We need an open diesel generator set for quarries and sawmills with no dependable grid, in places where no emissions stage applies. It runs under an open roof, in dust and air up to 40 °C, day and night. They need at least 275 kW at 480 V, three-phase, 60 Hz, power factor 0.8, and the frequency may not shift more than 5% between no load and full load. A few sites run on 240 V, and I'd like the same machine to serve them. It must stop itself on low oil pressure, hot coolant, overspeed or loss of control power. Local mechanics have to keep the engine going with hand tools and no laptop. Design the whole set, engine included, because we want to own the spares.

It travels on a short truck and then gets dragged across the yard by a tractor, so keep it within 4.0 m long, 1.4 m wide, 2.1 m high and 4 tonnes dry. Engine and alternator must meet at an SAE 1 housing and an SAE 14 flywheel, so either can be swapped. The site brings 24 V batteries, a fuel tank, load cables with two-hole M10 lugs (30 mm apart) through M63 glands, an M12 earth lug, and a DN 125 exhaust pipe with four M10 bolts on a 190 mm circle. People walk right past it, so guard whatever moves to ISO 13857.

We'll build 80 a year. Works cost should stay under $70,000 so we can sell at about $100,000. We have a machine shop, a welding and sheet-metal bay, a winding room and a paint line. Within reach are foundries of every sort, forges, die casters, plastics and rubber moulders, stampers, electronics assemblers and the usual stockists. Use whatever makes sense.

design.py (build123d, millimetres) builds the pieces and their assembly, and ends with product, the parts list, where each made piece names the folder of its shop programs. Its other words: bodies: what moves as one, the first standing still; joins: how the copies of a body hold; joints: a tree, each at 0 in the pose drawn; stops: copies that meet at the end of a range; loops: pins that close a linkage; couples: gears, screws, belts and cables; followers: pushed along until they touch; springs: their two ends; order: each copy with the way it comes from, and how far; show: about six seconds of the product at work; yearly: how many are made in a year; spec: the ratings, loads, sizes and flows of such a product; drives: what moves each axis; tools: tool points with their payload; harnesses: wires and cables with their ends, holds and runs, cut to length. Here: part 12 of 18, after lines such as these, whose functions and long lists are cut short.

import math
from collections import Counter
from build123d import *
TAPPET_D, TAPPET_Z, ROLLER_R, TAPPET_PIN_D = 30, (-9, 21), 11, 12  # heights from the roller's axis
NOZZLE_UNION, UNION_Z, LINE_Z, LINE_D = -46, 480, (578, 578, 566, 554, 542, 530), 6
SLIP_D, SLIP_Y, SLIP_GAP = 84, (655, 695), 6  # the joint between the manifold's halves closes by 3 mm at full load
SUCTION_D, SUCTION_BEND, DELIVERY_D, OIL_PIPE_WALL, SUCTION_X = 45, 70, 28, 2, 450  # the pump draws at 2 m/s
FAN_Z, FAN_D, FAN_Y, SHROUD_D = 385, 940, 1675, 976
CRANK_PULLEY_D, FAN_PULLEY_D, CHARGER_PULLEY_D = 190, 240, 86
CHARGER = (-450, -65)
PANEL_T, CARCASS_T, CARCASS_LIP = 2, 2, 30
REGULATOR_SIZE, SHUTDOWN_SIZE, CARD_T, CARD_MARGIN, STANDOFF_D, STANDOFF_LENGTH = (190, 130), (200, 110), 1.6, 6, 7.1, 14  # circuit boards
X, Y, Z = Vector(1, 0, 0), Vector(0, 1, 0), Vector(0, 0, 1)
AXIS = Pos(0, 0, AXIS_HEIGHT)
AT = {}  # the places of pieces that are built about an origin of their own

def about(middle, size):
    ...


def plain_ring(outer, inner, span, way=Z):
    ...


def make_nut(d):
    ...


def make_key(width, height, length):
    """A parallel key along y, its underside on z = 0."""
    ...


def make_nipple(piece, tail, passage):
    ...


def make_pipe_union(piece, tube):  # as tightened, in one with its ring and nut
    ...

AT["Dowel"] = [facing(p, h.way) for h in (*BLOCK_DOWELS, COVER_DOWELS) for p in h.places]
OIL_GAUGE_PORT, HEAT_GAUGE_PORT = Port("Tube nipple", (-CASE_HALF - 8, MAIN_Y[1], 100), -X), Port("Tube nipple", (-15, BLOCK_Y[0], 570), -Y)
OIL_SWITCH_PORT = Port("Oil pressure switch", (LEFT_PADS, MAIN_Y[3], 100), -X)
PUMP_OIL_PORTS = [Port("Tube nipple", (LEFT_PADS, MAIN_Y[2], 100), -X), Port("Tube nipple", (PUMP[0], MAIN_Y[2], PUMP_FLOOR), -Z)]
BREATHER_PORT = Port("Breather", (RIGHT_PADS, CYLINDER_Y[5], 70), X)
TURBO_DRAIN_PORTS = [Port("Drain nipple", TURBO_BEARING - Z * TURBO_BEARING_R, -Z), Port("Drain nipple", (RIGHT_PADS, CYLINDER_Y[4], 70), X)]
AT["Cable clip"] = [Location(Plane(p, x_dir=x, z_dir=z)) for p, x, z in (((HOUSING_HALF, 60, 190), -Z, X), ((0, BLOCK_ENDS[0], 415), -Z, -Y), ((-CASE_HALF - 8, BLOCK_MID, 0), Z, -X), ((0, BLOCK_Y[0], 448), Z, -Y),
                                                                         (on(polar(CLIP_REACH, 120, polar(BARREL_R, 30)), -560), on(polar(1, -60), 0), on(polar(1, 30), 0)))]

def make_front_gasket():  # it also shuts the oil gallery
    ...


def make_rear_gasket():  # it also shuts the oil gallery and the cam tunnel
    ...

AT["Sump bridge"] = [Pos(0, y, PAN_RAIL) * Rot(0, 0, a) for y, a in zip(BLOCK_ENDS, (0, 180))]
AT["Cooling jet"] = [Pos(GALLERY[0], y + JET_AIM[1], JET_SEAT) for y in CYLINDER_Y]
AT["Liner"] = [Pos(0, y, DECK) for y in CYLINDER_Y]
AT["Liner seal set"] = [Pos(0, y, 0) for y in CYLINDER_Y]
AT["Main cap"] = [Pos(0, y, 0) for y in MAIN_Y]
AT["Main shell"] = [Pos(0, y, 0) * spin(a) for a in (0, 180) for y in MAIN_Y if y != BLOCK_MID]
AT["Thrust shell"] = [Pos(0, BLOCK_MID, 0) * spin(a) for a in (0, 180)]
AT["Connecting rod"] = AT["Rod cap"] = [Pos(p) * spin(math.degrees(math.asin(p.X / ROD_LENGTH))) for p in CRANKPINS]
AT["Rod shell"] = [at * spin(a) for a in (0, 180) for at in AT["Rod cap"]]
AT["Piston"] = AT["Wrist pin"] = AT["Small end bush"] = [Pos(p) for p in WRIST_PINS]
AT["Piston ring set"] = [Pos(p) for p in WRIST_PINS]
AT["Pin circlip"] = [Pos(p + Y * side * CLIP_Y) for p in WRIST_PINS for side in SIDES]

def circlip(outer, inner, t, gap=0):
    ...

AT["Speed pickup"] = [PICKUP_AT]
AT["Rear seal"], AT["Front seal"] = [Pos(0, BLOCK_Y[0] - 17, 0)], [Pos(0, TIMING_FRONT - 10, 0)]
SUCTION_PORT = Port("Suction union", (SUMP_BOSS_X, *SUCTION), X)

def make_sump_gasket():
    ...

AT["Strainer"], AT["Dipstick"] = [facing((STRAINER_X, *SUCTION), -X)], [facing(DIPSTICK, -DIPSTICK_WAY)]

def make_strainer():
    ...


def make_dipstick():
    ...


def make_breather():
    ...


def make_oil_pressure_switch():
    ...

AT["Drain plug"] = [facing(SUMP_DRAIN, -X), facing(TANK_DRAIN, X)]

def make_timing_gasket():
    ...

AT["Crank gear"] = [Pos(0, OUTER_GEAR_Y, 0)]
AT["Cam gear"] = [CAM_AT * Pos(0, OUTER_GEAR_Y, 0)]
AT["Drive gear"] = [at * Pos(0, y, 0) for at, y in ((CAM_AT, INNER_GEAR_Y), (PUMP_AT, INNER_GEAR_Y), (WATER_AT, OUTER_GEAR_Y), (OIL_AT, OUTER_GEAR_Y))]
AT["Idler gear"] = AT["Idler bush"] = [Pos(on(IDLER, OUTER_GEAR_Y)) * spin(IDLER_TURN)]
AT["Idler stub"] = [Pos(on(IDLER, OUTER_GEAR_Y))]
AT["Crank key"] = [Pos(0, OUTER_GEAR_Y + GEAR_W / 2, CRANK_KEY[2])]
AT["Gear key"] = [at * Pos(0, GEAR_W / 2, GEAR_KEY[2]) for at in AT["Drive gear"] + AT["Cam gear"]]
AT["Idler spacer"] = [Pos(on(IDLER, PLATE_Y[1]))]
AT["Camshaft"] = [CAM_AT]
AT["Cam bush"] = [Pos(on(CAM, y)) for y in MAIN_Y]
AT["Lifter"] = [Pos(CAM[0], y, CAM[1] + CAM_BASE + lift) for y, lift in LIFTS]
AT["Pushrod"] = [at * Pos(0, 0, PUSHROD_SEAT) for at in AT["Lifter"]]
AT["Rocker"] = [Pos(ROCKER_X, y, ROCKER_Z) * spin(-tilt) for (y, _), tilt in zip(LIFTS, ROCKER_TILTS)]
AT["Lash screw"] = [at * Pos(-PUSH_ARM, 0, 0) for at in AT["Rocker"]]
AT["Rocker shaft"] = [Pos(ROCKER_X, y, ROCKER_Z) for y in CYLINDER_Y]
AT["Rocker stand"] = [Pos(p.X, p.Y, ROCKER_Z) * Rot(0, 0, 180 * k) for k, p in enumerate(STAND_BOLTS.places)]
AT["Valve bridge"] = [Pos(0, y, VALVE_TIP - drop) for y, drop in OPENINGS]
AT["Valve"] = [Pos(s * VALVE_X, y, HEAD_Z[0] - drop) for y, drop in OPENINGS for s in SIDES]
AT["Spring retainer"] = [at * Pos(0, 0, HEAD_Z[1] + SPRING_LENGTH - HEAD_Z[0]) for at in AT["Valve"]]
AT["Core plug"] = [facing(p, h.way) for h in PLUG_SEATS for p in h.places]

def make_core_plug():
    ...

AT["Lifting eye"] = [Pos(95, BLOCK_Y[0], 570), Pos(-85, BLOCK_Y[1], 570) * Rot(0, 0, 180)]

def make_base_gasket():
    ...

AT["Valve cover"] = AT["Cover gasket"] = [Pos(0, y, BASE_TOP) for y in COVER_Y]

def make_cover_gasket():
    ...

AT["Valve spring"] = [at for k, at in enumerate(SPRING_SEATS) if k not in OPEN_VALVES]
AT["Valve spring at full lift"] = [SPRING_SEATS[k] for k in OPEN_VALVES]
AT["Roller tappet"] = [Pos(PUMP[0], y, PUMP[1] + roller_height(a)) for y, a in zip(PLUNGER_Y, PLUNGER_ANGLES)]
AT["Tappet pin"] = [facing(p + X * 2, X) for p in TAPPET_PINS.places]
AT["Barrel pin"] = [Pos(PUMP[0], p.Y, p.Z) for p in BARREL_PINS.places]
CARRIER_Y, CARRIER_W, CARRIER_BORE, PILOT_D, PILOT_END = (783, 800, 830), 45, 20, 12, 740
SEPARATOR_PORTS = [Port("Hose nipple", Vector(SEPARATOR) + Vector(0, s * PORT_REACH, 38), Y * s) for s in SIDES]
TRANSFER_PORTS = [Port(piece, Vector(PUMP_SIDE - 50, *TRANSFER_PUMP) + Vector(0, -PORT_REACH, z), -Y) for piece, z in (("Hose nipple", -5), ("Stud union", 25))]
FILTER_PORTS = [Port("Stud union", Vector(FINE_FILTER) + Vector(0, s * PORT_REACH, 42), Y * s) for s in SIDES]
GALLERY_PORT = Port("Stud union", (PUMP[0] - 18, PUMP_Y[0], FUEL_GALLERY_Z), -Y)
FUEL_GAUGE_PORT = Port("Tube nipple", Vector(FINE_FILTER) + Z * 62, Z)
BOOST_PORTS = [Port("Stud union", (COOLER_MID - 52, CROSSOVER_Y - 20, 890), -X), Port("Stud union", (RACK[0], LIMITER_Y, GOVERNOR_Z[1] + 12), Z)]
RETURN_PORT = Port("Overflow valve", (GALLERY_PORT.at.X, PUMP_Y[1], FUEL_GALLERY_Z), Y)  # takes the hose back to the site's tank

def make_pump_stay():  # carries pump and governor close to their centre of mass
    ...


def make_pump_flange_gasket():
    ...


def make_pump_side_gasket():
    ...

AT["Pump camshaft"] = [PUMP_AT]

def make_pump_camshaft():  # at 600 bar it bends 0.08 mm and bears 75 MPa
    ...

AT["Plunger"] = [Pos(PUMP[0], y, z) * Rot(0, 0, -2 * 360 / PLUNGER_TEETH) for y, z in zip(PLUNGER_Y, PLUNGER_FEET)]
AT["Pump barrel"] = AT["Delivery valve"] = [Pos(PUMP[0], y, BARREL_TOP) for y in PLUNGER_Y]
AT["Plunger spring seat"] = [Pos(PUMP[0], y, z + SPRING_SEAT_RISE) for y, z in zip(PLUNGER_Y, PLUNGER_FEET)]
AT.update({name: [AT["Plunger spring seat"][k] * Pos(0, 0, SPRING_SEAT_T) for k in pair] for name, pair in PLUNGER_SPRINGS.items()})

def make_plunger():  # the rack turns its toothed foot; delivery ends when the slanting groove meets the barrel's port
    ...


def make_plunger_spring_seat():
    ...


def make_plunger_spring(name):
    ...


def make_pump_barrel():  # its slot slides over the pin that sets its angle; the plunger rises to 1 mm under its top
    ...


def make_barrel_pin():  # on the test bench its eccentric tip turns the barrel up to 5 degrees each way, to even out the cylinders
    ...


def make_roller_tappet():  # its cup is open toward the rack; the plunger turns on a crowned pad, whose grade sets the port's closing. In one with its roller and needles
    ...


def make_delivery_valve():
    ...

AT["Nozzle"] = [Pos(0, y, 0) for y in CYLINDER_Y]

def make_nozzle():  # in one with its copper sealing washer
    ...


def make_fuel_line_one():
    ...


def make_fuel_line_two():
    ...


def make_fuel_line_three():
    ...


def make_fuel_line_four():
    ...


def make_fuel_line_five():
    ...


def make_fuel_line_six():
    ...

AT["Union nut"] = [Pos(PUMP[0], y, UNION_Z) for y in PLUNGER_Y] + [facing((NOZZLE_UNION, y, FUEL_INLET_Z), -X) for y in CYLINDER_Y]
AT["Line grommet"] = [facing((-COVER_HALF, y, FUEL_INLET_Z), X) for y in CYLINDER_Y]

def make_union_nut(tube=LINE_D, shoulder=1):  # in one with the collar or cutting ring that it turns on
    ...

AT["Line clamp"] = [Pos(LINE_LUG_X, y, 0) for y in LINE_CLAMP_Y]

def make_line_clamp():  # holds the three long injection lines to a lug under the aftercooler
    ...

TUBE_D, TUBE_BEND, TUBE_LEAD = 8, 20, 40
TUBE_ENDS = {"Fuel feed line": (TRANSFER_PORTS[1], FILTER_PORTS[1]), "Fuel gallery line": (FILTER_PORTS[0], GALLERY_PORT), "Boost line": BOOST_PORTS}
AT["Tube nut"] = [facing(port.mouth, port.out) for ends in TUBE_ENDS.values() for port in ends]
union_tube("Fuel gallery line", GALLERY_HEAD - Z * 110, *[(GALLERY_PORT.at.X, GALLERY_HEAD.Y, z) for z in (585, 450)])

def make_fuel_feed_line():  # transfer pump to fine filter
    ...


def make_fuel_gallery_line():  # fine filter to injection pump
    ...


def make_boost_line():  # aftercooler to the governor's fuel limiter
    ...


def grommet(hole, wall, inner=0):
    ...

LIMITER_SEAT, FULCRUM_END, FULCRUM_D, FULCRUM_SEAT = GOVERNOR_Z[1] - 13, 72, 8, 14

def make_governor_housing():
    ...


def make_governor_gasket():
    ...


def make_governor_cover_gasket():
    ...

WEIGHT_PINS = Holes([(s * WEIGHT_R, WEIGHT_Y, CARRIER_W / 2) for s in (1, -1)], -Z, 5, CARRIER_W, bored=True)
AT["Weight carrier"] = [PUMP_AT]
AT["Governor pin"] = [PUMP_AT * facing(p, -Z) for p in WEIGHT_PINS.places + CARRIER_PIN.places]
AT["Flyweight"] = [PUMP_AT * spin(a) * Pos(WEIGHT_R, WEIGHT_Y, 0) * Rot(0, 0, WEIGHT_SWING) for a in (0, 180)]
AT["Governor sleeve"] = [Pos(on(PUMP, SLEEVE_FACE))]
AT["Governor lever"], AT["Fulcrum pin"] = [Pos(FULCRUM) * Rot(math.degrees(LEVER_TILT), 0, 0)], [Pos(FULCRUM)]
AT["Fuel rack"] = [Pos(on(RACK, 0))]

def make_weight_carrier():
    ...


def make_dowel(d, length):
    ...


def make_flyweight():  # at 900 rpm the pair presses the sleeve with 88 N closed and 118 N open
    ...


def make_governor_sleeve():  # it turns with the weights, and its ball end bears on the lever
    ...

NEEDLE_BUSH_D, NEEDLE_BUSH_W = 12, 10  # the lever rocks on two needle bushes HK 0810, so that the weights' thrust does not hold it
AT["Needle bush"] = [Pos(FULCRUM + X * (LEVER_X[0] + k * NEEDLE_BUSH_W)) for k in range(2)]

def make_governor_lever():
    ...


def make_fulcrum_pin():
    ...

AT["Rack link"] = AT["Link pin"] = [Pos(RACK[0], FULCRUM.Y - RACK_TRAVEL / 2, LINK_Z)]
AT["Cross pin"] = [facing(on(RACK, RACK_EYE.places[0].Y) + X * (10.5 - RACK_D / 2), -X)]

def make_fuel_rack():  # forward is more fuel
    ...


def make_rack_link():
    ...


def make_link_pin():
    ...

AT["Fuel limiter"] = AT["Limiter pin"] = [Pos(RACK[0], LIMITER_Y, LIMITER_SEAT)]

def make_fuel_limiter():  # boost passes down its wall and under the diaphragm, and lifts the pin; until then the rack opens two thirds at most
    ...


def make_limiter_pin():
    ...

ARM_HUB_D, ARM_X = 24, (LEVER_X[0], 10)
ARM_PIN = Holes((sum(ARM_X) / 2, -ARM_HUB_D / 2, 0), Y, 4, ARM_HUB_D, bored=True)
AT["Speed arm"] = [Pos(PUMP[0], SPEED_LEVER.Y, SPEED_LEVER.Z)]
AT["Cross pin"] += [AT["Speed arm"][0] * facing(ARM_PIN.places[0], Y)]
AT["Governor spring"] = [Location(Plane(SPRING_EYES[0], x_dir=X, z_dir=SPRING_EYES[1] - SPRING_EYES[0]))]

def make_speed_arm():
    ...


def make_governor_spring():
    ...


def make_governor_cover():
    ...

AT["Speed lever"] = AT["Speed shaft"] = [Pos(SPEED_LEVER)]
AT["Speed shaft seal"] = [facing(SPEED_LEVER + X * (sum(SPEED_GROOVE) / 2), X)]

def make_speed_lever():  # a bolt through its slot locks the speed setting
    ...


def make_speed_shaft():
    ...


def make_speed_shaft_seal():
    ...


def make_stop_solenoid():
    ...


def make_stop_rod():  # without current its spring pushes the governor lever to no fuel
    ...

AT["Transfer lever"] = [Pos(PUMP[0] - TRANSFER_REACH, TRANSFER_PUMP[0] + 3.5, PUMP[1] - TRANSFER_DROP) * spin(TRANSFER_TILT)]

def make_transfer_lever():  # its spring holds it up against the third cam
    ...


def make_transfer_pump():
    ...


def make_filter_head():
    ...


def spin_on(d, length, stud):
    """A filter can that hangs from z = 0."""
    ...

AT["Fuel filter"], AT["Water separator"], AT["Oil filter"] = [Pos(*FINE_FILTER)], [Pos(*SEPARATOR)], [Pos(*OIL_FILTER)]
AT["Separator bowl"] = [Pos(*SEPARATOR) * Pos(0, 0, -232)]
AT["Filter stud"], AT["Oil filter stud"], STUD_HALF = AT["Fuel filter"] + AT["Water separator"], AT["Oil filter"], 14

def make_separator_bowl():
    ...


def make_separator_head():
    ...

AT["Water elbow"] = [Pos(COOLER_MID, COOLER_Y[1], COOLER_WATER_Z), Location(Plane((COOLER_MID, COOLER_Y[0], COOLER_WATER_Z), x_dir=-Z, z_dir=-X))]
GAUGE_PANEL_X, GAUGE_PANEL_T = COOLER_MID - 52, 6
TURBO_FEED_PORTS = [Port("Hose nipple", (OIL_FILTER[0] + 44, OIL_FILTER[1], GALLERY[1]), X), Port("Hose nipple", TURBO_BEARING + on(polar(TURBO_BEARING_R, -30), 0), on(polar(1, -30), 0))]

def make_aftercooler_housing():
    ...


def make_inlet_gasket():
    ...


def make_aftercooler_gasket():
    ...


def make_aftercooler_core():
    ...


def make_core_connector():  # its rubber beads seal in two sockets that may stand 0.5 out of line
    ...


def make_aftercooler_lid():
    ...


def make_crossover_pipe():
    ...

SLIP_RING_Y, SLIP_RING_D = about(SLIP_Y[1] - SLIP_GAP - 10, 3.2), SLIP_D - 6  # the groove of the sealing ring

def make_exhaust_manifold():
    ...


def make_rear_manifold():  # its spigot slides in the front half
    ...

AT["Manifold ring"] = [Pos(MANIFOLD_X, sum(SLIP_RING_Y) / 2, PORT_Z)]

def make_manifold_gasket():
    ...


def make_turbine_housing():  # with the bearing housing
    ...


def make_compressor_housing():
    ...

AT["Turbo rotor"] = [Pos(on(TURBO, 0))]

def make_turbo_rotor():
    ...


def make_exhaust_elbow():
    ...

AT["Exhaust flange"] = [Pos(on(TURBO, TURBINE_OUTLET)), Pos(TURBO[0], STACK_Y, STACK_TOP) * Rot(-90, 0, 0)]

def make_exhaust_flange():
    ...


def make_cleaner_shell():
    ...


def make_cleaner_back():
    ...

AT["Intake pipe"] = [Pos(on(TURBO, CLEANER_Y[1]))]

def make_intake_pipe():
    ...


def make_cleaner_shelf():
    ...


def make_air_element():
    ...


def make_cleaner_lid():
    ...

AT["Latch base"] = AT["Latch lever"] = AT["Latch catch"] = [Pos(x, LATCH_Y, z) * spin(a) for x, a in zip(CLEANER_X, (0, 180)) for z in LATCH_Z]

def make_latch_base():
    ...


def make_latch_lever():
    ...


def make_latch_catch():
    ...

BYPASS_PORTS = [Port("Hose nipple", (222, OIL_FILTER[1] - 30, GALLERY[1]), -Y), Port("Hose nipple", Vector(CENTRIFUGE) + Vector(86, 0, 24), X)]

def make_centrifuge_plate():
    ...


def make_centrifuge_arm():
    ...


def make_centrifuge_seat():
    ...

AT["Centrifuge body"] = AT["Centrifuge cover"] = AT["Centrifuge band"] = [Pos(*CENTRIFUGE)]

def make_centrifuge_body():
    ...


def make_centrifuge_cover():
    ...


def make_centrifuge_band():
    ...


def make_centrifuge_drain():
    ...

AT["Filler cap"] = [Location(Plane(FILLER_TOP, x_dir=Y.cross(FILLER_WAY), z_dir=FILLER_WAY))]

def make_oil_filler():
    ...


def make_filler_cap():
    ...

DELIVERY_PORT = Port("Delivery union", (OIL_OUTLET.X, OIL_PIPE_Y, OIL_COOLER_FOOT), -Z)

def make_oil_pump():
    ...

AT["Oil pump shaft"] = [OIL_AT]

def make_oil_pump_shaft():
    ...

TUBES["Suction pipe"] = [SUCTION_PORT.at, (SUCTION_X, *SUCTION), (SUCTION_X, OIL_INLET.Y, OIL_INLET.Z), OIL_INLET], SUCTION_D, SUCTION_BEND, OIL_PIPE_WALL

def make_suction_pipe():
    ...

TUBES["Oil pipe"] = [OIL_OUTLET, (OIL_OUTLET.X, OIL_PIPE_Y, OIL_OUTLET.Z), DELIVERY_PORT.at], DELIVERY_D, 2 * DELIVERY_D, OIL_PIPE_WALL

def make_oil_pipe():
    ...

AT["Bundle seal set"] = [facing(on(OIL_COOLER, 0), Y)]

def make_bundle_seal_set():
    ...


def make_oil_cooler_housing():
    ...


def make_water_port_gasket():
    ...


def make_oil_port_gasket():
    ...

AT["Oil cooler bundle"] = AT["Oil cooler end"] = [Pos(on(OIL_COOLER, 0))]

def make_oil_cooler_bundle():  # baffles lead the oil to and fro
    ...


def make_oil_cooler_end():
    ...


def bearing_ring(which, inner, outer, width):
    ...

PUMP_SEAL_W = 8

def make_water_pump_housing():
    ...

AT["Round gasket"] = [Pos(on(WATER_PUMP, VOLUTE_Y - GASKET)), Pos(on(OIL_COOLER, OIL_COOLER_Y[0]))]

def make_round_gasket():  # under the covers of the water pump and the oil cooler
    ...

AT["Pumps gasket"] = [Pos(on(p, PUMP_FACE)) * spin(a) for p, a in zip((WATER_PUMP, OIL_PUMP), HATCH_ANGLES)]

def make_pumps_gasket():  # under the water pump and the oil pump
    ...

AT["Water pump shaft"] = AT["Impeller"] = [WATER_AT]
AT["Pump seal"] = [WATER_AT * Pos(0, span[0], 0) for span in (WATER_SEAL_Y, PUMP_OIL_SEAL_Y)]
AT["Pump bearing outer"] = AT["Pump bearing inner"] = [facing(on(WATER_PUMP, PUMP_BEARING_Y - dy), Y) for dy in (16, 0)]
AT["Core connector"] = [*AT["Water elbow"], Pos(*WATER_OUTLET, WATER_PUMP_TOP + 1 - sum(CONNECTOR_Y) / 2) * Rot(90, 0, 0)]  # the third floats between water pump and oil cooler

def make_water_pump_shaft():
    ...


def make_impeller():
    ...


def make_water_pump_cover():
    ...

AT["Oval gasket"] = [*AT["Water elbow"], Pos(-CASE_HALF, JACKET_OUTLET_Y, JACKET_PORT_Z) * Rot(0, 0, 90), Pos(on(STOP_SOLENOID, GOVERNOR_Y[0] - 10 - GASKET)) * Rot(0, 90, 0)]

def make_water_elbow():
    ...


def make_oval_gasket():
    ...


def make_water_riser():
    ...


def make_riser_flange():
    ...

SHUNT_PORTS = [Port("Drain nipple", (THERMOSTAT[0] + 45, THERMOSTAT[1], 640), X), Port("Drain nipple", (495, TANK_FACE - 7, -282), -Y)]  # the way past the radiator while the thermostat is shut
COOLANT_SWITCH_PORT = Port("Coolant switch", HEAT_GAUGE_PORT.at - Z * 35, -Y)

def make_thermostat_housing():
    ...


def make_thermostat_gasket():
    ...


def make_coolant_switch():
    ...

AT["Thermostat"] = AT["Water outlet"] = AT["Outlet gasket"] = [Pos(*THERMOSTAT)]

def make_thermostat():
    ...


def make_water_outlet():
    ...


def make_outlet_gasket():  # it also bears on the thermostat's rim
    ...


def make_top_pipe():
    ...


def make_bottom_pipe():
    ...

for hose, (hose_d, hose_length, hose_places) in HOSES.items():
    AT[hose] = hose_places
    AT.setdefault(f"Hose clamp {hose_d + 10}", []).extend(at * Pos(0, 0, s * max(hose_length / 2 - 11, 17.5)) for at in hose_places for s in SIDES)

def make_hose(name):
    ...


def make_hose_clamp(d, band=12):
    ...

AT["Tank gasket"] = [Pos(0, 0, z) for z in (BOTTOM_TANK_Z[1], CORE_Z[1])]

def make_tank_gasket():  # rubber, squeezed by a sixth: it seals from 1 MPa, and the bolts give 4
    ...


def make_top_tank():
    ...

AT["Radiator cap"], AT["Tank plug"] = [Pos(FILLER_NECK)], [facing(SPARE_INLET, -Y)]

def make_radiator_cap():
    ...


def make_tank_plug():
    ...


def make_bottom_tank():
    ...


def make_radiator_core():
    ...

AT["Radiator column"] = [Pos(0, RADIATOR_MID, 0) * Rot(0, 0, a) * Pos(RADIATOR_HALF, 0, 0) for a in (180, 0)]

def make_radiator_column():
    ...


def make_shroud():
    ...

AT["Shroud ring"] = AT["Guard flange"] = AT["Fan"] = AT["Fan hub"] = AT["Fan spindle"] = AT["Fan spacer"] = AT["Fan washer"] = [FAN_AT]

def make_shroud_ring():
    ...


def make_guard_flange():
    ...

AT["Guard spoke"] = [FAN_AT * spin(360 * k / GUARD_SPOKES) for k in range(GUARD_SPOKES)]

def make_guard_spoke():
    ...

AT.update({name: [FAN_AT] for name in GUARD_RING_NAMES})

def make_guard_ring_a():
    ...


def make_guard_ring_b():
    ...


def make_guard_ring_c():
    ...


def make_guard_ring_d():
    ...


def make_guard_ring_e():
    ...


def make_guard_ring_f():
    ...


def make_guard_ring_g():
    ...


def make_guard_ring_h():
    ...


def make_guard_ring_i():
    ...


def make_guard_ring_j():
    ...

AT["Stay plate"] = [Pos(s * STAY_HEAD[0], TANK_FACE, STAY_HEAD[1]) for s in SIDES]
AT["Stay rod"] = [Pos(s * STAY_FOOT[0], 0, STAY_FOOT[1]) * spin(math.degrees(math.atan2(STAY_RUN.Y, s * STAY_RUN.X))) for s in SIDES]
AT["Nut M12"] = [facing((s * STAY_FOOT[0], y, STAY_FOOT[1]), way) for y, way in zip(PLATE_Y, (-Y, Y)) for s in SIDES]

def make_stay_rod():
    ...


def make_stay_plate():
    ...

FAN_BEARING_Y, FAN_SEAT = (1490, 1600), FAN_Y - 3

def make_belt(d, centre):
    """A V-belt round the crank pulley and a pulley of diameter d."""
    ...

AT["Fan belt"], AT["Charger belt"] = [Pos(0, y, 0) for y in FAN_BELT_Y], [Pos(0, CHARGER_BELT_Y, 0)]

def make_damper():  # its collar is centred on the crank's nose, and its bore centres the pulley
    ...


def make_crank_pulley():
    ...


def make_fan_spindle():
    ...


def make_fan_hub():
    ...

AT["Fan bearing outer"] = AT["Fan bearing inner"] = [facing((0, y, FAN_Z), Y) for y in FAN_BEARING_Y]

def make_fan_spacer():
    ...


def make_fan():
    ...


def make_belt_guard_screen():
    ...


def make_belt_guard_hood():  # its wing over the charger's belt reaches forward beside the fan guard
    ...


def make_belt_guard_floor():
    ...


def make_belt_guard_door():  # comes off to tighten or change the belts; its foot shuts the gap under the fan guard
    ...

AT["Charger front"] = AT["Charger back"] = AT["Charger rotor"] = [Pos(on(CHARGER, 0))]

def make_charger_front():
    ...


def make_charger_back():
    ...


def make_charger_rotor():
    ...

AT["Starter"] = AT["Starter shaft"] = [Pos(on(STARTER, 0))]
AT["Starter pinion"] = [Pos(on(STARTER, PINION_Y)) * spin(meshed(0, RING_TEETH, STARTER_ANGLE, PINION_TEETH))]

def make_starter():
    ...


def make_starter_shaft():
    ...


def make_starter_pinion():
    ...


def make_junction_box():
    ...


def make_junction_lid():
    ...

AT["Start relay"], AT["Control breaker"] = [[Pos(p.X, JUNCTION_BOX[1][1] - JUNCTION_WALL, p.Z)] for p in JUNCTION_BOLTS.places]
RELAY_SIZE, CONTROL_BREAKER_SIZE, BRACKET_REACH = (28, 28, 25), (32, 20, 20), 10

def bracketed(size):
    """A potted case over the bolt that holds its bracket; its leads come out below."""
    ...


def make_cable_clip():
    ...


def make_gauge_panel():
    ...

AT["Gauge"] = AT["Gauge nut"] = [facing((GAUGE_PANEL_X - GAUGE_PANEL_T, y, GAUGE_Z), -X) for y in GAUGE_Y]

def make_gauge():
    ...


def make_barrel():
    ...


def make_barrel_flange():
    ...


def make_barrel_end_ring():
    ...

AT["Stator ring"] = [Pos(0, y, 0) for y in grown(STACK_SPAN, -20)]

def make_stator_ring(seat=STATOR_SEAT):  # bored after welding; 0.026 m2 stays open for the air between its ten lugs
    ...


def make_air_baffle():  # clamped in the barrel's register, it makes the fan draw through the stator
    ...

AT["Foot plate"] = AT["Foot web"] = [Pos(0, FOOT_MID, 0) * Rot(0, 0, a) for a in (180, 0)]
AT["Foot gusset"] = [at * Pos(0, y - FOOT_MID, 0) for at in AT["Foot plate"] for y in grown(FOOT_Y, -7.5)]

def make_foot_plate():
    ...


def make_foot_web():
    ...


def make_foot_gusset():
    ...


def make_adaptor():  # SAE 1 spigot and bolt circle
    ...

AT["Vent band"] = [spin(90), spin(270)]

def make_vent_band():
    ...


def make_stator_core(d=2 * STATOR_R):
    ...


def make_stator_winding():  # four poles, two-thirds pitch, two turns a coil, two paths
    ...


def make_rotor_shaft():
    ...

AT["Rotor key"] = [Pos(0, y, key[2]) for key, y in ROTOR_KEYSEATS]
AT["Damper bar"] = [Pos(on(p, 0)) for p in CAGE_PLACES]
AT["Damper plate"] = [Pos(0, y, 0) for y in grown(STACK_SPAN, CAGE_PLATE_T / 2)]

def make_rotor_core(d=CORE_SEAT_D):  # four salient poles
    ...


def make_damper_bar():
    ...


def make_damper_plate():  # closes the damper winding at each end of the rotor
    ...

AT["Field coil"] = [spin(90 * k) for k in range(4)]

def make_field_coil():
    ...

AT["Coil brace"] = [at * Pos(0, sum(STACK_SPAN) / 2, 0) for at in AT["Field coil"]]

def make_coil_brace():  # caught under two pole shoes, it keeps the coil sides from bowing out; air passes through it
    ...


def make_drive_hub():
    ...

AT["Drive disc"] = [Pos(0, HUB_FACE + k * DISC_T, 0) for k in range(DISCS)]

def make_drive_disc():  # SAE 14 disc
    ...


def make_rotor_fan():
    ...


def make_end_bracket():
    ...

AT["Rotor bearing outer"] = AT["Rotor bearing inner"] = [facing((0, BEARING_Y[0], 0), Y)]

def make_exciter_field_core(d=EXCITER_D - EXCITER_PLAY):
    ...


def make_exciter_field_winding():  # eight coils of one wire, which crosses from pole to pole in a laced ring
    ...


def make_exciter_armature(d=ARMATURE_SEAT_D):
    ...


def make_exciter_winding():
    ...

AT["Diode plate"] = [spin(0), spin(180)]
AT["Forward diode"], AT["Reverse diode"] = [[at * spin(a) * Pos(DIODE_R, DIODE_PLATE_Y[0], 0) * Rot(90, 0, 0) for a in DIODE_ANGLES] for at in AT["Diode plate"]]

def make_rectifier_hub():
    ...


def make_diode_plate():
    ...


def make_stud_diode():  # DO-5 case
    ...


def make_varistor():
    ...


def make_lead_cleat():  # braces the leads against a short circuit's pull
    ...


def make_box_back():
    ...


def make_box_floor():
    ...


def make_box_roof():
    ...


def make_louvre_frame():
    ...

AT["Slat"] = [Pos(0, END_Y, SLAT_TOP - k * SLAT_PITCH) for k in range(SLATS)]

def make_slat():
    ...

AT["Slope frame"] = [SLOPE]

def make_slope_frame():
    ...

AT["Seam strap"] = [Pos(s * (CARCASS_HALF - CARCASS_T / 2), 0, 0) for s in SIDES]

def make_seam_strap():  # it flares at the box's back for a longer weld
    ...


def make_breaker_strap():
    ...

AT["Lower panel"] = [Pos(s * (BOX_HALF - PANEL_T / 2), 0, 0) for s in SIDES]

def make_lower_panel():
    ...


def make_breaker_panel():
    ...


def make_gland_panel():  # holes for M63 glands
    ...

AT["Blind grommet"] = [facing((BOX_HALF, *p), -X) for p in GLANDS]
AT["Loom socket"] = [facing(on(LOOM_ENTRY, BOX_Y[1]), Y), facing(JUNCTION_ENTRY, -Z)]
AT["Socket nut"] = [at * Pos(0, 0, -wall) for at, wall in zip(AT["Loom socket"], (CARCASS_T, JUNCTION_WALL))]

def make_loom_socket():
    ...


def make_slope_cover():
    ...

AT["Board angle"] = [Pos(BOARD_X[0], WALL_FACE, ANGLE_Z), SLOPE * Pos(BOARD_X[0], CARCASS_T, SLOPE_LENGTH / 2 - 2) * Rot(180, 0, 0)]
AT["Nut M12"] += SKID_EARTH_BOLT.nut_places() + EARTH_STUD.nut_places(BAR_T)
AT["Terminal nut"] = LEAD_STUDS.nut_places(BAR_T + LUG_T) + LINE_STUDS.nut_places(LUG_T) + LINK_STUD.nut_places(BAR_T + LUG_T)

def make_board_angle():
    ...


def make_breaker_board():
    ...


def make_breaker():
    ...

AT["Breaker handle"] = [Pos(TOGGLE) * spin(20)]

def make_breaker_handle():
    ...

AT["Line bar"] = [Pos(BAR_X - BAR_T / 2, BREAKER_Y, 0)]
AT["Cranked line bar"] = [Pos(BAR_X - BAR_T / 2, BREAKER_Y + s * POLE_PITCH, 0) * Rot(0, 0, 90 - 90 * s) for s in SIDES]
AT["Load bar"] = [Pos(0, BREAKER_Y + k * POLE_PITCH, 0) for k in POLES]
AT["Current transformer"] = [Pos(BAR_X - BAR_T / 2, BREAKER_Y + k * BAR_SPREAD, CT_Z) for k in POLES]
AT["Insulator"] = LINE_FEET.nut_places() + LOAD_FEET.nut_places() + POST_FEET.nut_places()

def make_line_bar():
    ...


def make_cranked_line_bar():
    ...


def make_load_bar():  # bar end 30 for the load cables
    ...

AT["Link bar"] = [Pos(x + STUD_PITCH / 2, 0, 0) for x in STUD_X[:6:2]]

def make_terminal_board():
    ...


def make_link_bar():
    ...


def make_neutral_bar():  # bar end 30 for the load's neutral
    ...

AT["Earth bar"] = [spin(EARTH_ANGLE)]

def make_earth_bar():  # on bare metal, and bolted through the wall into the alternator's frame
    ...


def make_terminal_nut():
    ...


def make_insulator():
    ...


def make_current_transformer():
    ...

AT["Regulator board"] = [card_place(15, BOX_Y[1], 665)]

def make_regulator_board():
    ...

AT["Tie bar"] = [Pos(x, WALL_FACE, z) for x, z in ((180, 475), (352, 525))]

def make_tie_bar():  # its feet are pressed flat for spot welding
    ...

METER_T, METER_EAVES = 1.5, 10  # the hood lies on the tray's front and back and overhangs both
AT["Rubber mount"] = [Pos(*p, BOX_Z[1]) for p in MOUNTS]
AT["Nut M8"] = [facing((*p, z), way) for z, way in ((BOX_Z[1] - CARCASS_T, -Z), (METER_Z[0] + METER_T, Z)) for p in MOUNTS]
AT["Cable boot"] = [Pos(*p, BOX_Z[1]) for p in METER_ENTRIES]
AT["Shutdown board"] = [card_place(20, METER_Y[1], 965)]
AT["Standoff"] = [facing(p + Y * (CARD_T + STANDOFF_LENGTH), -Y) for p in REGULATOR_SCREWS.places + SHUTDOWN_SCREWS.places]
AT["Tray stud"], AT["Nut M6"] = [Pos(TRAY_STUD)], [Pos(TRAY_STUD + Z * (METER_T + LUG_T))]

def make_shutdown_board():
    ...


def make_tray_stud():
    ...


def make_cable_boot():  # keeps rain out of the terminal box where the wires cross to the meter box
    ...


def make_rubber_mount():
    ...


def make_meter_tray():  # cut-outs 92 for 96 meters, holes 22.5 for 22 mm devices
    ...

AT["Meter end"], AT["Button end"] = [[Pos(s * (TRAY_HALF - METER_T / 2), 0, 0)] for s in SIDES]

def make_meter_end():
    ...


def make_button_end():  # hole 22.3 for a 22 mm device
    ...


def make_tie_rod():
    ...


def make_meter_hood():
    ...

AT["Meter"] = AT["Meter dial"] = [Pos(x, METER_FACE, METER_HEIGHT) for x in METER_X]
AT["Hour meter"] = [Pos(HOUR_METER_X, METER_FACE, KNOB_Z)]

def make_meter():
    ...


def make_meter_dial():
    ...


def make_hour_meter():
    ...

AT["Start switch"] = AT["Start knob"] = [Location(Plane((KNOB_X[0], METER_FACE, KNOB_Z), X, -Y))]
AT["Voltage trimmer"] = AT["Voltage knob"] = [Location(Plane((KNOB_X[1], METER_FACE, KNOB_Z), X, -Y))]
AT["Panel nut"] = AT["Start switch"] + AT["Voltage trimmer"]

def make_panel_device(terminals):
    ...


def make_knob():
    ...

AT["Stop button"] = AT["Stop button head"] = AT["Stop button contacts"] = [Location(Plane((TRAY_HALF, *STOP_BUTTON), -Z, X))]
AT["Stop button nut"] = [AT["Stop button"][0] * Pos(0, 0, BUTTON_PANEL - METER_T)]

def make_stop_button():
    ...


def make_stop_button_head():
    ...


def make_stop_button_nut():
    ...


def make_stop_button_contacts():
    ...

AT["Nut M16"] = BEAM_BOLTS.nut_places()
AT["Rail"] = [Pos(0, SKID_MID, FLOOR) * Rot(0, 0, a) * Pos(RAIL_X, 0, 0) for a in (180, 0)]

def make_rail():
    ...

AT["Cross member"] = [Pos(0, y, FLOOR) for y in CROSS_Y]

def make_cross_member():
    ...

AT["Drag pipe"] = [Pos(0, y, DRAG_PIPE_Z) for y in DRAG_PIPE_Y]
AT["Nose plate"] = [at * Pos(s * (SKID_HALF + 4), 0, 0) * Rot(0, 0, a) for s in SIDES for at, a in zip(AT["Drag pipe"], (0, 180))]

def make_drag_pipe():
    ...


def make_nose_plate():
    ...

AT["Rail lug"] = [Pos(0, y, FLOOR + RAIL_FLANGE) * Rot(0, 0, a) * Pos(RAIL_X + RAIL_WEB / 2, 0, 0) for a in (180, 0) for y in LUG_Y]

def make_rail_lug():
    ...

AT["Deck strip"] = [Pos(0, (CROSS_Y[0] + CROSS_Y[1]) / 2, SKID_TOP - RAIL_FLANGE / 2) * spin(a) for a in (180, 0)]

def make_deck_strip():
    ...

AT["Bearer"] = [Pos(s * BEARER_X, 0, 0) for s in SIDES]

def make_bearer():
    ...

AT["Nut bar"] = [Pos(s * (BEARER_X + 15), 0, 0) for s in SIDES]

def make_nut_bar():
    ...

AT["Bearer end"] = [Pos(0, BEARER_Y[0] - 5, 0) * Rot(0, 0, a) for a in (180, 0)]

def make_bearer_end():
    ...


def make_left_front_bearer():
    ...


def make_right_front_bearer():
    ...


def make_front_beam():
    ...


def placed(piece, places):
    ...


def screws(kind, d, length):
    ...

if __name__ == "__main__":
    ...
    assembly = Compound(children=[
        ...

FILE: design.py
        *placed(make_pump_camshaft(), AT["Pump camshaft"]),  # Pump camshaft
        *placed(make_plunger_spring_seat(), AT["Plunger spring seat"]),  # Plunger spring seat
        *placed(make_plunger_spring("Plunger spring"), AT["Plunger spring"]),  # Plunger spring
        *placed(make_plunger_spring("Plunger spring at part lift"), AT["Plunger spring at part lift"]),  # Plunger spring at part lift
        *placed(make_plunger(), AT["Plunger"]),  # Plunger
        *placed(make_roller_tappet(), AT["Roller tappet"]),  # Roller tappet
        *placed(make_dowel(TAPPET_PIN_D, 70), AT["Tappet pin"]),  # Tappet pin
        *placed(make_barrel_pin(), AT["Barrel pin"]),  # Barrel pin
        AXIS * make_pump_stay(),  # Pump stay-1
        *placed(make_line_clamp(), AT["Line clamp"]),  # Line clamp
        *placed(make_pump_barrel(), AT["Pump barrel"]),  # Pump barrel
        *placed(make_delivery_valve(), AT["Delivery valve"]),  # Delivery valve
        *placed(make_nozzle(), AT["Nozzle"]),  # Nozzle
        AXIS * make_fuel_line_one(),  # Fuel line one-1
        AXIS * make_fuel_line_two(),  # Fuel line two-1
        AXIS * make_fuel_line_three(),  # Fuel line three-1
        AXIS * make_fuel_line_four(),  # Fuel line four-1
        AXIS * make_fuel_line_five(),  # Fuel line five-1
        AXIS * make_fuel_line_six(),  # Fuel line six-1
        *placed(make_union_nut(), AT["Union nut"]),  # Union nut
        *placed(make_union_nut(TUBE_D, 0), AT["Tube nut"]),  # Tube nut
        AXIS * make_fuel_feed_line(),  # Fuel feed line-1
        AXIS * make_fuel_gallery_line(),  # Fuel gallery line-1
        AXIS * make_boost_line(),  # Boost line-1
        *placed(grommet(22, 8, LINE_D), AT["Line grommet"]),  # Line grommet
        AXIS * make_governor_housing(),  # Governor housing-1
        AXIS * make_governor_cover(),  # Governor cover-1
        *placed(make_speed_lever(), AT["Speed lever"]),  # Speed lever
        *placed(make_speed_shaft(), AT["Speed shaft"]),  # Speed shaft
        AXIS * make_stop_solenoid(),  # Stop solenoid-1
        *placed(make_weight_carrier(), AT["Weight carrier"]),  # Weight carrier
        *placed(make_flyweight(), AT["Flyweight"]),  # Flyweight
        *placed(make_governor_sleeve(), AT["Governor sleeve"]),  # Governor sleeve
        *placed(make_governor_lever(), AT["Governor lever"]),  # Governor lever
        *placed(plain_ring(NEEDLE_BUSH_D + 0.02, FULCRUM_D, (0, NEEDLE_BUSH_W), X), AT["Needle bush"]),  # Needle bush
        *placed(make_fulcrum_pin(), AT["Fulcrum pin"]),  # Fulcrum pin
        *placed(make_fuel_rack(), AT["Fuel rack"]),  # Fuel rack
        *placed(make_rack_link(), AT["Rack link"]),  # Rack link
        *placed(make_link_pin(), AT["Link pin"]),  # Link pin
        *placed(make_speed_arm(), AT["Speed arm"]),  # Speed arm
        *placed(make_governor_spring(), AT["Governor spring"]),  # Governor spring
        *placed(make_speed_shaft_seal(), AT["Speed shaft seal"]),  # Speed shaft seal
        AXIS * make_stop_rod(),  # Stop rod-1
        *placed(make_fuel_limiter(), AT["Fuel limiter"]),  # Fuel limiter
        *placed(make_limiter_pin(), AT["Limiter pin"]),  # Limiter pin
        *placed(make_transfer_lever(), AT["Transfer lever"]),  # Transfer lever
        *placed(make_strainer(), AT["Strainer"]),  # Strainer
        *placed(make_dipstick(), AT["Dipstick"]),  # Dipstick
        *placed(make_breather(), AT["Breather"]),  # Breather
        *placed(make_oil_pressure_switch(), AT["Oil pressure switch"]),  # Oil pressure switch
        *placed(make_core_plug(), AT["Core plug"]),  # Core plug
        *placed(make_dowel(WEIGHT_PINS.d, CARRIER_W), AT["Governor pin"]),  # Governor pin
        *placed(make_dowel(ARM_PIN.d, ARM_HUB_D), AT["Cross pin"]),  # Cross pin
        *placed(make_nipple("Overflow valve", 13, 6), AT["Overflow valve"]),  # Overflow valve
        *placed(make_nipple("Drain nipple", 24, 14), AT["Drain nipple"]),  # Drain nipple
        *placed(plain_ring(24, 10, about(0, 2 * STUD_HALF)), AT["Filter stud"]),  # Filter stud
        *placed(plain_ring(30, 20, about(0, 2 * STUD_HALF)), AT["Oil filter stud"]),  # Oil filter stud
        *placed(make_cover_gasket(), AT["Cover gasket"]),  # Cover gasket
        AXIS * make_front_gasket(),  # Front gasket-1
        AXIS * make_rear_gasket(),  # Rear gasket-1
        AXIS * make_sump_gasket(),  # Sump gasket-1
        AXIS * make_timing_gasket(),  # Timing gasket-1
        AXIS * make_base_gasket(),  # Base gasket-1
        AXIS * make_pump_flange_gasket(),  # Pump flange gasket-1
        AXIS * make_pump_side_gasket(),  # Pump side gasket-1
        AXIS * make_governor_gasket(),  # Governor gasket-1
        AXIS * make_governor_cover_gasket(),  # Governor cover gasket-1
        AXIS * make_water_port_gasket(),  # Water port gasket-1
        AXIS * make_oil_port_gasket(),  # Oil port gasket-1
        *placed(make_round_gasket(), AT["Round gasket"]),  # Round gasket
        *placed(make_pumps_gasket(), AT["Pumps gasket"]),  # Pumps gasket
        AXIS * make_transfer_pump(),  # Transfer pump-1
        AXIS * make_filter_head(),  # Filter head-1
        *placed(spin_on(96, 285, 24), AT["Fuel filter"]),  # Fuel filter
        *placed(spin_on(136, 300, 30), AT["Oil filter"]),  # Oil filter
        *placed(spin_on(80, 232, 24), AT["Water separator"]),  # Water separator
        *placed(make_separator_bowl(), AT["Separator bowl"]),  # Separator bowl
        AXIS * make_separator_head(),  # Separator head-1
        AXIS * make_aftercooler_housing(),  # Aftercooler housing-1
        AXIS * make_aftercooler_core(),  # Aftercooler core-1
        AXIS * make_aftercooler_lid(),  # Aftercooler lid-1
        AXIS * make_crossover_pipe(),  # Crossover pipe-1
        AXIS * make_exhaust_manifold(),  # Exhaust manifold-1
        AXIS * make_rear_manifold(),  # Rear manifold-1
        *placed(circlip(SLIP_D, SLIP_RING_D + 0.6, 3, 0.6), AT["Manifold ring"]),  # Manifold ring
        *placed(make_core_connector(), AT["Core connector"]),  # Core connector
        AXIS * make_turbine_housing(),  # Turbine housing-1
        AXIS * make_compressor_housing(),  # Compressor housing-1
        *placed(make_turbo_rotor(), AT["Turbo rotor"]),  # Turbo rotor
        AXIS * make_exhaust_elbow(),  # Exhaust elbow-1
        *placed(make_exhaust_flange(), AT["Exhaust flange"]),  # Exhaust flange
        AXIS * make_manifold_gasket(),  # Manifold gasket-1
        AXIS * make_inlet_gasket(),  # Inlet gasket-1
        AXIS * make_aftercooler_gasket(),  # Aftercooler gasket-1
        *placed(make_oval_gasket(), AT["Oval gasket"]),  # Oval gasket
        AXIS * make_thermostat_gasket(),  # Thermostat gasket-1
        *placed(make_outlet_gasket(), AT["Outlet gasket"]),  # Outlet gasket
        *placed(make_tank_gasket(), AT["Tank gasket"]),  # Tank gasket
        *placed(make_coolant_switch(), AT["Coolant switch"]),  # Coolant switch
        AXIS * make_cleaner_shell(),  # Cleaner shell-1
        AXIS * make_cleaner_back(),  # Cleaner back-1
        *placed(make_intake_pipe(), AT["Intake pipe"]),  # Intake pipe
        AXIS * make_cleaner_shelf(),  # Cleaner shelf-1
        AXIS * make_air_element(),  # Air element-1
        AXIS * make_cleaner_lid(),  # Cleaner lid-1
        *placed(make_latch_base(), AT["Latch base"]),  # Latch base
        *placed(make_latch_lever(), AT["Latch lever"]),  # Latch lever
        *placed(make_latch_catch(), AT["Latch catch"]),  # Latch catch
        AXIS * make_centrifuge_plate(),  # Centrifuge plate-1
        AXIS * make_centrifuge_arm(),  # Centrifuge arm-1
        AXIS * make_centrifuge_seat(),  # Centrifuge seat-1
        *placed(make_centrifuge_body(), AT["Centrifuge body"]),  # Centrifuge body
        *placed(make_centrifuge_cover(), AT["Centrifuge cover"]),  # Centrifuge cover
        *placed(make_centrifuge_band(), AT["Centrifuge band"]),  # Centrifuge band
        AXIS * make_centrifuge_drain(),  # Centrifuge drain-1
        AXIS * make_oil_filler(),  # Oil filler-1
        *placed(make_filler_cap(), AT["Filler cap"]),  # Filler cap
        AXIS * make_oil_pump(),  # Oil pump-1
        *placed(make_oil_pump_shaft(), AT["Oil pump shaft"]),  # Oil pump shaft
        AXIS * make_suction_pipe(),  # Suction pipe-1
        AXIS * make_oil_pipe(),  # Oil pipe-1
        *placed(make_pipe_union("Suction union", SUCTION_D), AT["Suction union"]),  # Suction union
        *placed(make_pipe_union("Delivery union", DELIVERY_D), AT["Delivery union"]),  # Delivery union
        AXIS * make_oil_cooler_housing(),  # Oil cooler housing-1
        *placed(make_oil_cooler_bundle(), AT["Oil cooler bundle"]),  # Oil cooler bundle
        *placed(make_oil_cooler_end(), AT["Oil cooler end"]),  # Oil cooler end
        AXIS * make_water_pump_housing(),  # Water pump housing-1
        *placed(bearing_ring("outer", 30, 62, 16), AT["Pump bearing outer"]),  # Pump bearing outer
        *placed(bearing_ring("inner", 30, 62, 16), AT["Pump bearing inner"]),  # Pump bearing inner
        *placed(plain_ring(45, 30, (0, PUMP_SEAL_W), Y), AT["Pump seal"]),  # Pump seal
        *placed(make_bundle_seal_set(), AT["Bundle seal set"]),  # Bundle seal set
        *placed(make_water_pump_shaft(), AT["Water pump shaft"]),  # Water pump shaft
        *placed(make_impeller(), AT["Impeller"]),  # Impeller
        AXIS * make_water_pump_cover(),  # Water pump cover-1
        *placed(make_water_elbow(), AT["Water elbow"]),  # Water elbow
        AXIS * make_water_riser(),  # Water riser-1
        AXIS * make_riser_flange(),  # Riser flange-1
        AXIS * make_thermostat_housing(),  # Thermostat housing-1
        *placed(make_thermostat(), AT["Thermostat"]),  # Thermostat
        *placed(make_water_outlet(), AT["Water outlet"]),  # Water outlet
        AXIS * make_top_pipe(),  # Top pipe-1
        AXIS * make_bottom_pipe(),  # Bottom pipe-1
        *placed(make_hose("Coolant hose"), AT["Coolant hose"]),  # Coolant hose
        *placed(make_hose("Riser hose"), AT["Riser hose"]),  # Riser hose
        *placed(make_hose("Return hose"), AT["Return hose"]),  # Return hose
        *placed(make_hose("Charge hose"), AT["Charge hose"]),  # Charge hose
        *placed(make_hose("Intake hose"), AT["Intake hose"]),  # Intake hose
        *placed(make_hose_clamp(60), AT["Hose clamp 60"]),  # Hose clamp 60
        *placed(make_hose_clamp(70), AT["Hose clamp 70"]),  # Hose clamp 70
        *placed(make_hose_clamp(100, 14), AT["Hose clamp 100"]),  # Hose clamp 100
        *placed(make_hose_clamp(140), AT["Hose clamp 140"]),  # Hose clamp 140
        AXIS * make_top_tank(),  # Top tank-1
        *placed(make_radiator_cap(), AT["Radiator cap"]),  # Radiator cap
        *placed(make_tank_plug(), AT["Tank plug"]),  # Tank plug
        AXIS * make_bottom_tank(),  # Bottom tank-1
        AXIS * make_radiator_core(),  # Radiator core-1
        *placed(make_radiator_column(), AT["Radiator column"]),  # Radiator column
        AXIS * make_shroud(),  # Shroud-1
        *placed(make_shroud_ring(), AT["Shroud ring"]),  # Shroud ring
        *placed(make_guard_flange(), AT["Guard flange"]),  # Guard flange
        *placed(make_guard_spoke(), AT["Guard spoke"]),  # Guard spoke
        *placed(make_guard_ring_a(), AT["Guard ring A"]),  # Guard ring A
        *placed(make_guard_ring_b(), AT["Guard ring B"]),  # Guard ring B
        *placed(make_guard_ring_c(), AT["Guard ring C"]),  # Guard ring C
        *placed(make_guard_ring_d(), AT["Guard ring D"]),  # Guard ring D
        *placed(make_guard_ring_e(), AT["Guard ring E"]),  # Guard ring E
        *placed(make_guard_ring_f(), AT["Guard ring F"]),  # Guard ring F
        *placed(make_guard_ring_g(), AT["Guard ring G"]),  # Guard ring G
        *placed(make_guard_ring_h(), AT["Guard ring H"]),  # Guard ring H
        *placed(make_guard_ring_i(), AT["Guard ring I"]),  # Guard ring I
        *placed(make_guard_ring_j(), AT["Guard ring J"]),  # Guard ring J
        *placed(make_stay_rod(), AT["Stay rod"]),  # Stay rod
        *placed(make_stay_plate(), AT["Stay plate"]),  # Stay plate
        *placed(make_belt(FAN_PULLEY_D, (0, FAN_Z)), AT["Fan belt"]),  # Fan belt
        *placed(make_belt(CHARGER_PULLEY_D, CHARGER), AT["Charger belt"]),  # Charger belt
        AXIS * make_damper(),  # Damper-1
        AXIS * make_crank_pulley(),  # Crank pulley-1
        *placed(make_fan_spindle(), AT["Fan spindle"]),  # Fan spindle
        *placed(make_fan_hub(), AT["Fan hub"]),  # Fan hub
        *placed(bearing_ring("outer", 40, 80, 18), AT["Fan bearing outer"]),  # Fan bearing outer
        *placed(bearing_ring("inner", 40, 80, 18), AT["Fan bearing inner"]),  # Fan bearing inner
        *placed(make_fan_spacer(), AT["Fan spacer"]),  # Fan spacer
        *placed(plain_ring(50, 17.5, (FAN_BEARING_Y[1] + 18, FAN_BEARING_Y[1] + 24), Y), AT["Fan washer"]),  # Fan washer
        *placed(make_fan(), AT["Fan"]),  # Fan
        AXIS * make_belt_guard_screen(),  # Belt guard screen-1
        AXIS * make_belt_guard_hood(),  # Belt guard hood-1
        AXIS * make_belt_guard_floor(),  # Belt guard floor-1
        AXIS * make_belt_guard_door(),  # Belt guard door-1
        *placed(make_charger_front(), AT["Charger front"]),  # Charger front
        *placed(make_charger_back(), AT["Charger back"]),  # Charger back
        *placed(make_charger_rotor(), AT["Charger rotor"]),  # Charger rotor
        *placed(make_starter(), AT["Starter"]),  # Starter
        *placed(make_starter_shaft(), AT["Starter shaft"]),  # Starter shaft

        *placed(make_starter_pinion(), AT["Starter pinion"]),  # Starter pinion
        AXIS * make_junction_box(),  # Junction box-1
        AXIS * make_junction_lid(),  # Junction lid-1
        *placed(bracketed(RELAY_SIZE), AT["Start relay"]),  # Start relay
        *placed(bracketed(CONTROL_BREAKER_SIZE), AT["Control breaker"]),  # Control breaker
        *placed(make_cable_clip(), AT["Cable clip"]),  # Cable clip
        AXIS * make_gauge_panel(),  # Gauge panel-1
        *placed(make_gauge(), AT["Gauge"]),  # Gauge
        *placed(plain_ring(62, 52, (-GAUGE_PANEL_T - 10, -GAUGE_PANEL_T)), AT["Gauge nut"]),  # Gauge nut
        AXIS * make_barrel(),  # Barrel-1
        AXIS * make_barrel_flange(),  # Barrel flange-1
        AXIS * make_barrel_end_ring(),  # Barrel end ring-1
        *placed(make_stator_ring(), AT["Stator ring"]),  # Stator ring
        AXIS * make_air_baffle(),  # Air baffle-1
        *placed(make_foot_plate(), AT["Foot plate"]),  # Foot plate
        *placed(make_foot_web(), AT["Foot web"]),  # Foot web
        *placed(make_foot_gusset(), AT["Foot gusset"]),  # Foot gusset
        AXIS * make_adaptor(),  # Adaptor-1
        *placed(make_vent_band(), AT["Vent band"]),  # Vent band
        AXIS * make_stator_core(),  # Stator core-1
        AXIS * make_stator_winding(),  # Stator winding-1
        AXIS * make_rotor_shaft(),  # Rotor shaft-1
        *placed(make_key(28, 16, 100), AT["Rotor key"]),  # Rotor key
        AXIS * make_rotor_core(),  # Rotor core-1
        *placed(make_damper_bar(), AT["Damper bar"]),  # Damper bar
        *placed(make_damper_plate(), AT["Damper plate"]),  # Damper plate
        *placed(make_field_coil(), AT["Field coil"]),  # Field coil
        *placed(make_coil_brace(), AT["Coil brace"]),  # Coil brace
        AXIS * make_drive_hub(),  # Drive hub-1
        *placed(make_drive_disc(), AT["Drive disc"]),  # Drive disc
        AXIS * make_rotor_fan(),  # Rotor fan-1
        AXIS * make_end_bracket(),  # End bracket-1
        *placed(bearing_ring("outer", 70, 150, 35), AT["Rotor bearing outer"]),  # Rotor bearing outer
        *placed(bearing_ring("inner", 70, 150, 35), AT["Rotor bearing inner"]),  # Rotor bearing inner
        AXIS * make_exciter_field_core(),  # Exciter field core-1
        AXIS * make_exciter_field_winding(),  # Exciter field winding-1
        AXIS * make_exciter_armature(),  # Exciter armature-1
        AXIS * make_exciter_winding(),  # Exciter winding-1
        AXIS * make_rectifier_hub(),  # Rectifier hub-1
        *placed(make_diode_plate(), AT["Diode plate"]),  # Diode plate
        *placed(make_stud_diode(), AT["Forward diode"]),  # Forward diode
        *placed(make_stud_diode(), AT["Reverse diode"]),  # Reverse diode
        AXIS * make_varistor(),  # Varistor-1
        AXIS * make_lead_cleat(),  # Lead cleat-1
        AXIS * make_box_back(),  # Box back-1
        AXIS * make_box_floor(),  # Box floor-1
        AXIS * make_box_roof(),  # Box roof-1
        AXIS * make_louvre_frame(),  # Louvre frame-1
        *placed(make_slat(), AT["Slat"]),  # Slat
        *placed(make_slope_frame(), AT["Slope frame"]),  # Slope frame
        *placed(make_seam_strap(), AT["Seam strap"]),  # Seam strap
        AXIS * make_breaker_strap(),  # Breaker strap-1
        *placed(make_lower_panel(), AT["Lower panel"]),  # Lower panel
        AXIS * make_breaker_panel(),  # Breaker panel-1
        AXIS * make_gland_panel(),  # Gland panel-1
        *placed(plain_ring(42, 32, (-7, 0)), AT["Socket nut"]),  # Socket nut
        *placed(make_loom_socket(), AT["Loom socket"]),  # Loom socket
        *placed(grommet(63.3, PANEL_T), AT["Blind grommet"]),  # Blind grommet
        AXIS * make_slope_cover(),  # Slope cover-1
        *placed(make_nut(12), AT["Nut M12"]),  # Nut M12
        *placed(make_board_angle(), AT["Board angle"]),  # Board angle
        AXIS * make_breaker_board(),  # Breaker board-1
        AXIS * make_breaker(),  # Breaker-1
        *placed(make_breaker_handle(), AT["Breaker handle"]),  # Breaker handle
        *placed(make_line_bar(), AT["Line bar"]),  # Line bar
        *placed(make_cranked_line_bar(), AT["Cranked line bar"]),  # Cranked line bar
        *placed(make_load_bar(), AT["Load bar"]),  # Load bar
        AXIS * make_terminal_board(),  # Terminal board-1
        *placed(make_link_bar(), AT["Link bar"]),  # Link bar
        AXIS * make_neutral_bar(),  # Neutral bar-1
        *placed(make_earth_bar(), AT["Earth bar"]),  # Earth bar
        *placed(make_terminal_nut(), AT["Terminal nut"]),  # Terminal nut
        *placed(make_insulator(), AT["Insulator"]),  # Insulator
        *placed(make_current_transformer(), AT["Current transformer"]),  # Current transformer
        *placed(make_regulator_board(), AT["Regulator board"]),  # Regulator board
        *placed(plain_ring(STANDOFF_D, 4, (0, STANDOFF_LENGTH)), AT["Standoff"]),  # Standoff
        *placed(make_tie_bar(), AT["Tie bar"]),  # Tie bar
        *placed(make_nut(8), AT["Nut M8"]),  # Nut M8
        *placed(make_rubber_mount(), AT["Rubber mount"]),  # Rubber mount
        AXIS * make_meter_tray(),  # Meter tray-1
        *placed(make_meter_end(), AT["Meter end"]),  # Meter end
        *placed(make_button_end(), AT["Button end"]),  # Button end
        AXIS * make_tie_rod(),  # Tie rod-1
        AXIS * make_meter_hood(),  # Meter hood-1
        *placed(make_cable_boot(), AT["Cable boot"]),  # Cable boot
        *placed(make_tray_stud(), AT["Tray stud"]),  # Tray stud
        *placed(make_nut(6), AT["Nut M6"]),  # Nut M6
        *placed(make_shutdown_board(), AT["Shutdown board"]),  # Shutdown board
        *placed(make_stop_button(), AT["Stop button"]),  # Stop button
        *placed(make_stop_button_head(), AT["Stop button head"]),  # Stop button head
        *placed(make_stop_button_nut(), AT["Stop button nut"]),  # Stop button nut
        *placed(make_stop_button_contacts(), AT["Stop button contacts"]),  # Stop button contacts
        *placed(make_meter(), AT["Meter"]),  # Meter
        *placed(make_meter_dial(), AT["Meter dial"]),  # Meter dial
        *placed(make_hour_meter(), AT["Hour meter"]),  # Hour meter
        *placed(make_panel_device(4), AT["Start switch"]),  # Start switch
        *placed(make_knob(), AT["Start knob"]),  # Start knob
        *placed(make_panel_device(2), AT["Voltage trimmer"]),  # Voltage trimmer
        *placed(make_knob(), AT["Voltage knob"]),  # Voltage knob
        *placed(plain_ring(30, 22, (-8, -METER_T)), AT["Panel nut"]),  # Panel nut
        *placed(make_nut(16), AT["Nut M16"]),  # Nut M16
        *placed(make_rail(), AT["Rail"]),  # Rail
        *placed(make_cross_member(), AT["Cross member"]),  # Cross member
        *placed(make_drag_pipe(), AT["Drag pipe"]),  # Drag pipe
        *placed(make_nose_plate(), AT["Nose plate"]),  # Nose plate
        *placed(make_rail_lug(), AT["Rail lug"]),  # Rail lug
        *placed(make_deck_strip(), AT["Deck strip"]),  # Deck strip
        *placed(make_bearer(), AT["Bearer"]),  # Bearer
        *placed(make_nut_bar(), AT["Nut bar"]),  # Nut bar
        *placed(make_bearer_end(), AT["Bearer end"]),  # Bearer end
        AXIS * make_left_front_bearer(),  # Left front bearer-1
        AXIS * make_right_front_bearer(),  # Right front bearer-1
        AXIS * make_front_beam(),  # Front beam-1
        *screws("Bolt", 5, 25),  # Bolt M5x25
        *screws("Bolt", 6, 12),  # Bolt M6x12
        *screws("Bolt", 8, 16),  # Bolt M8x16
        *screws("Bolt", 8, 20),  # Bolt M8x20
        *screws("Bolt", 8, 25),  # Bolt M8x25
        *screws("Bolt", 8, 40),  # Bolt M8x40
        *screws("Bolt", 8, 130),  # Bolt M8x130
        *screws("Bolt", 10, 25),  # Bolt M10x25
        *screws("Bolt", 10, 30),  # Bolt M10x30
        *screws("Bolt", 10, 40),  # Bolt M10x40
        *screws("Bolt", 10, 80),  # Bolt M10x80
        *screws("Bolt", 10, 140),  # Bolt M10x140
        *screws("Bolt", 12, 30),  # Bolt M12x30
        *screws("Bolt", 12, 50),  # Bolt M12x50
        *screws("Bolt", 12, 80),  # Bolt M12x80
        *screws("Bolt", 16, 40),  # Bolt M16x40
        *screws("Bolt", 16, 60),  # Bolt M16x60
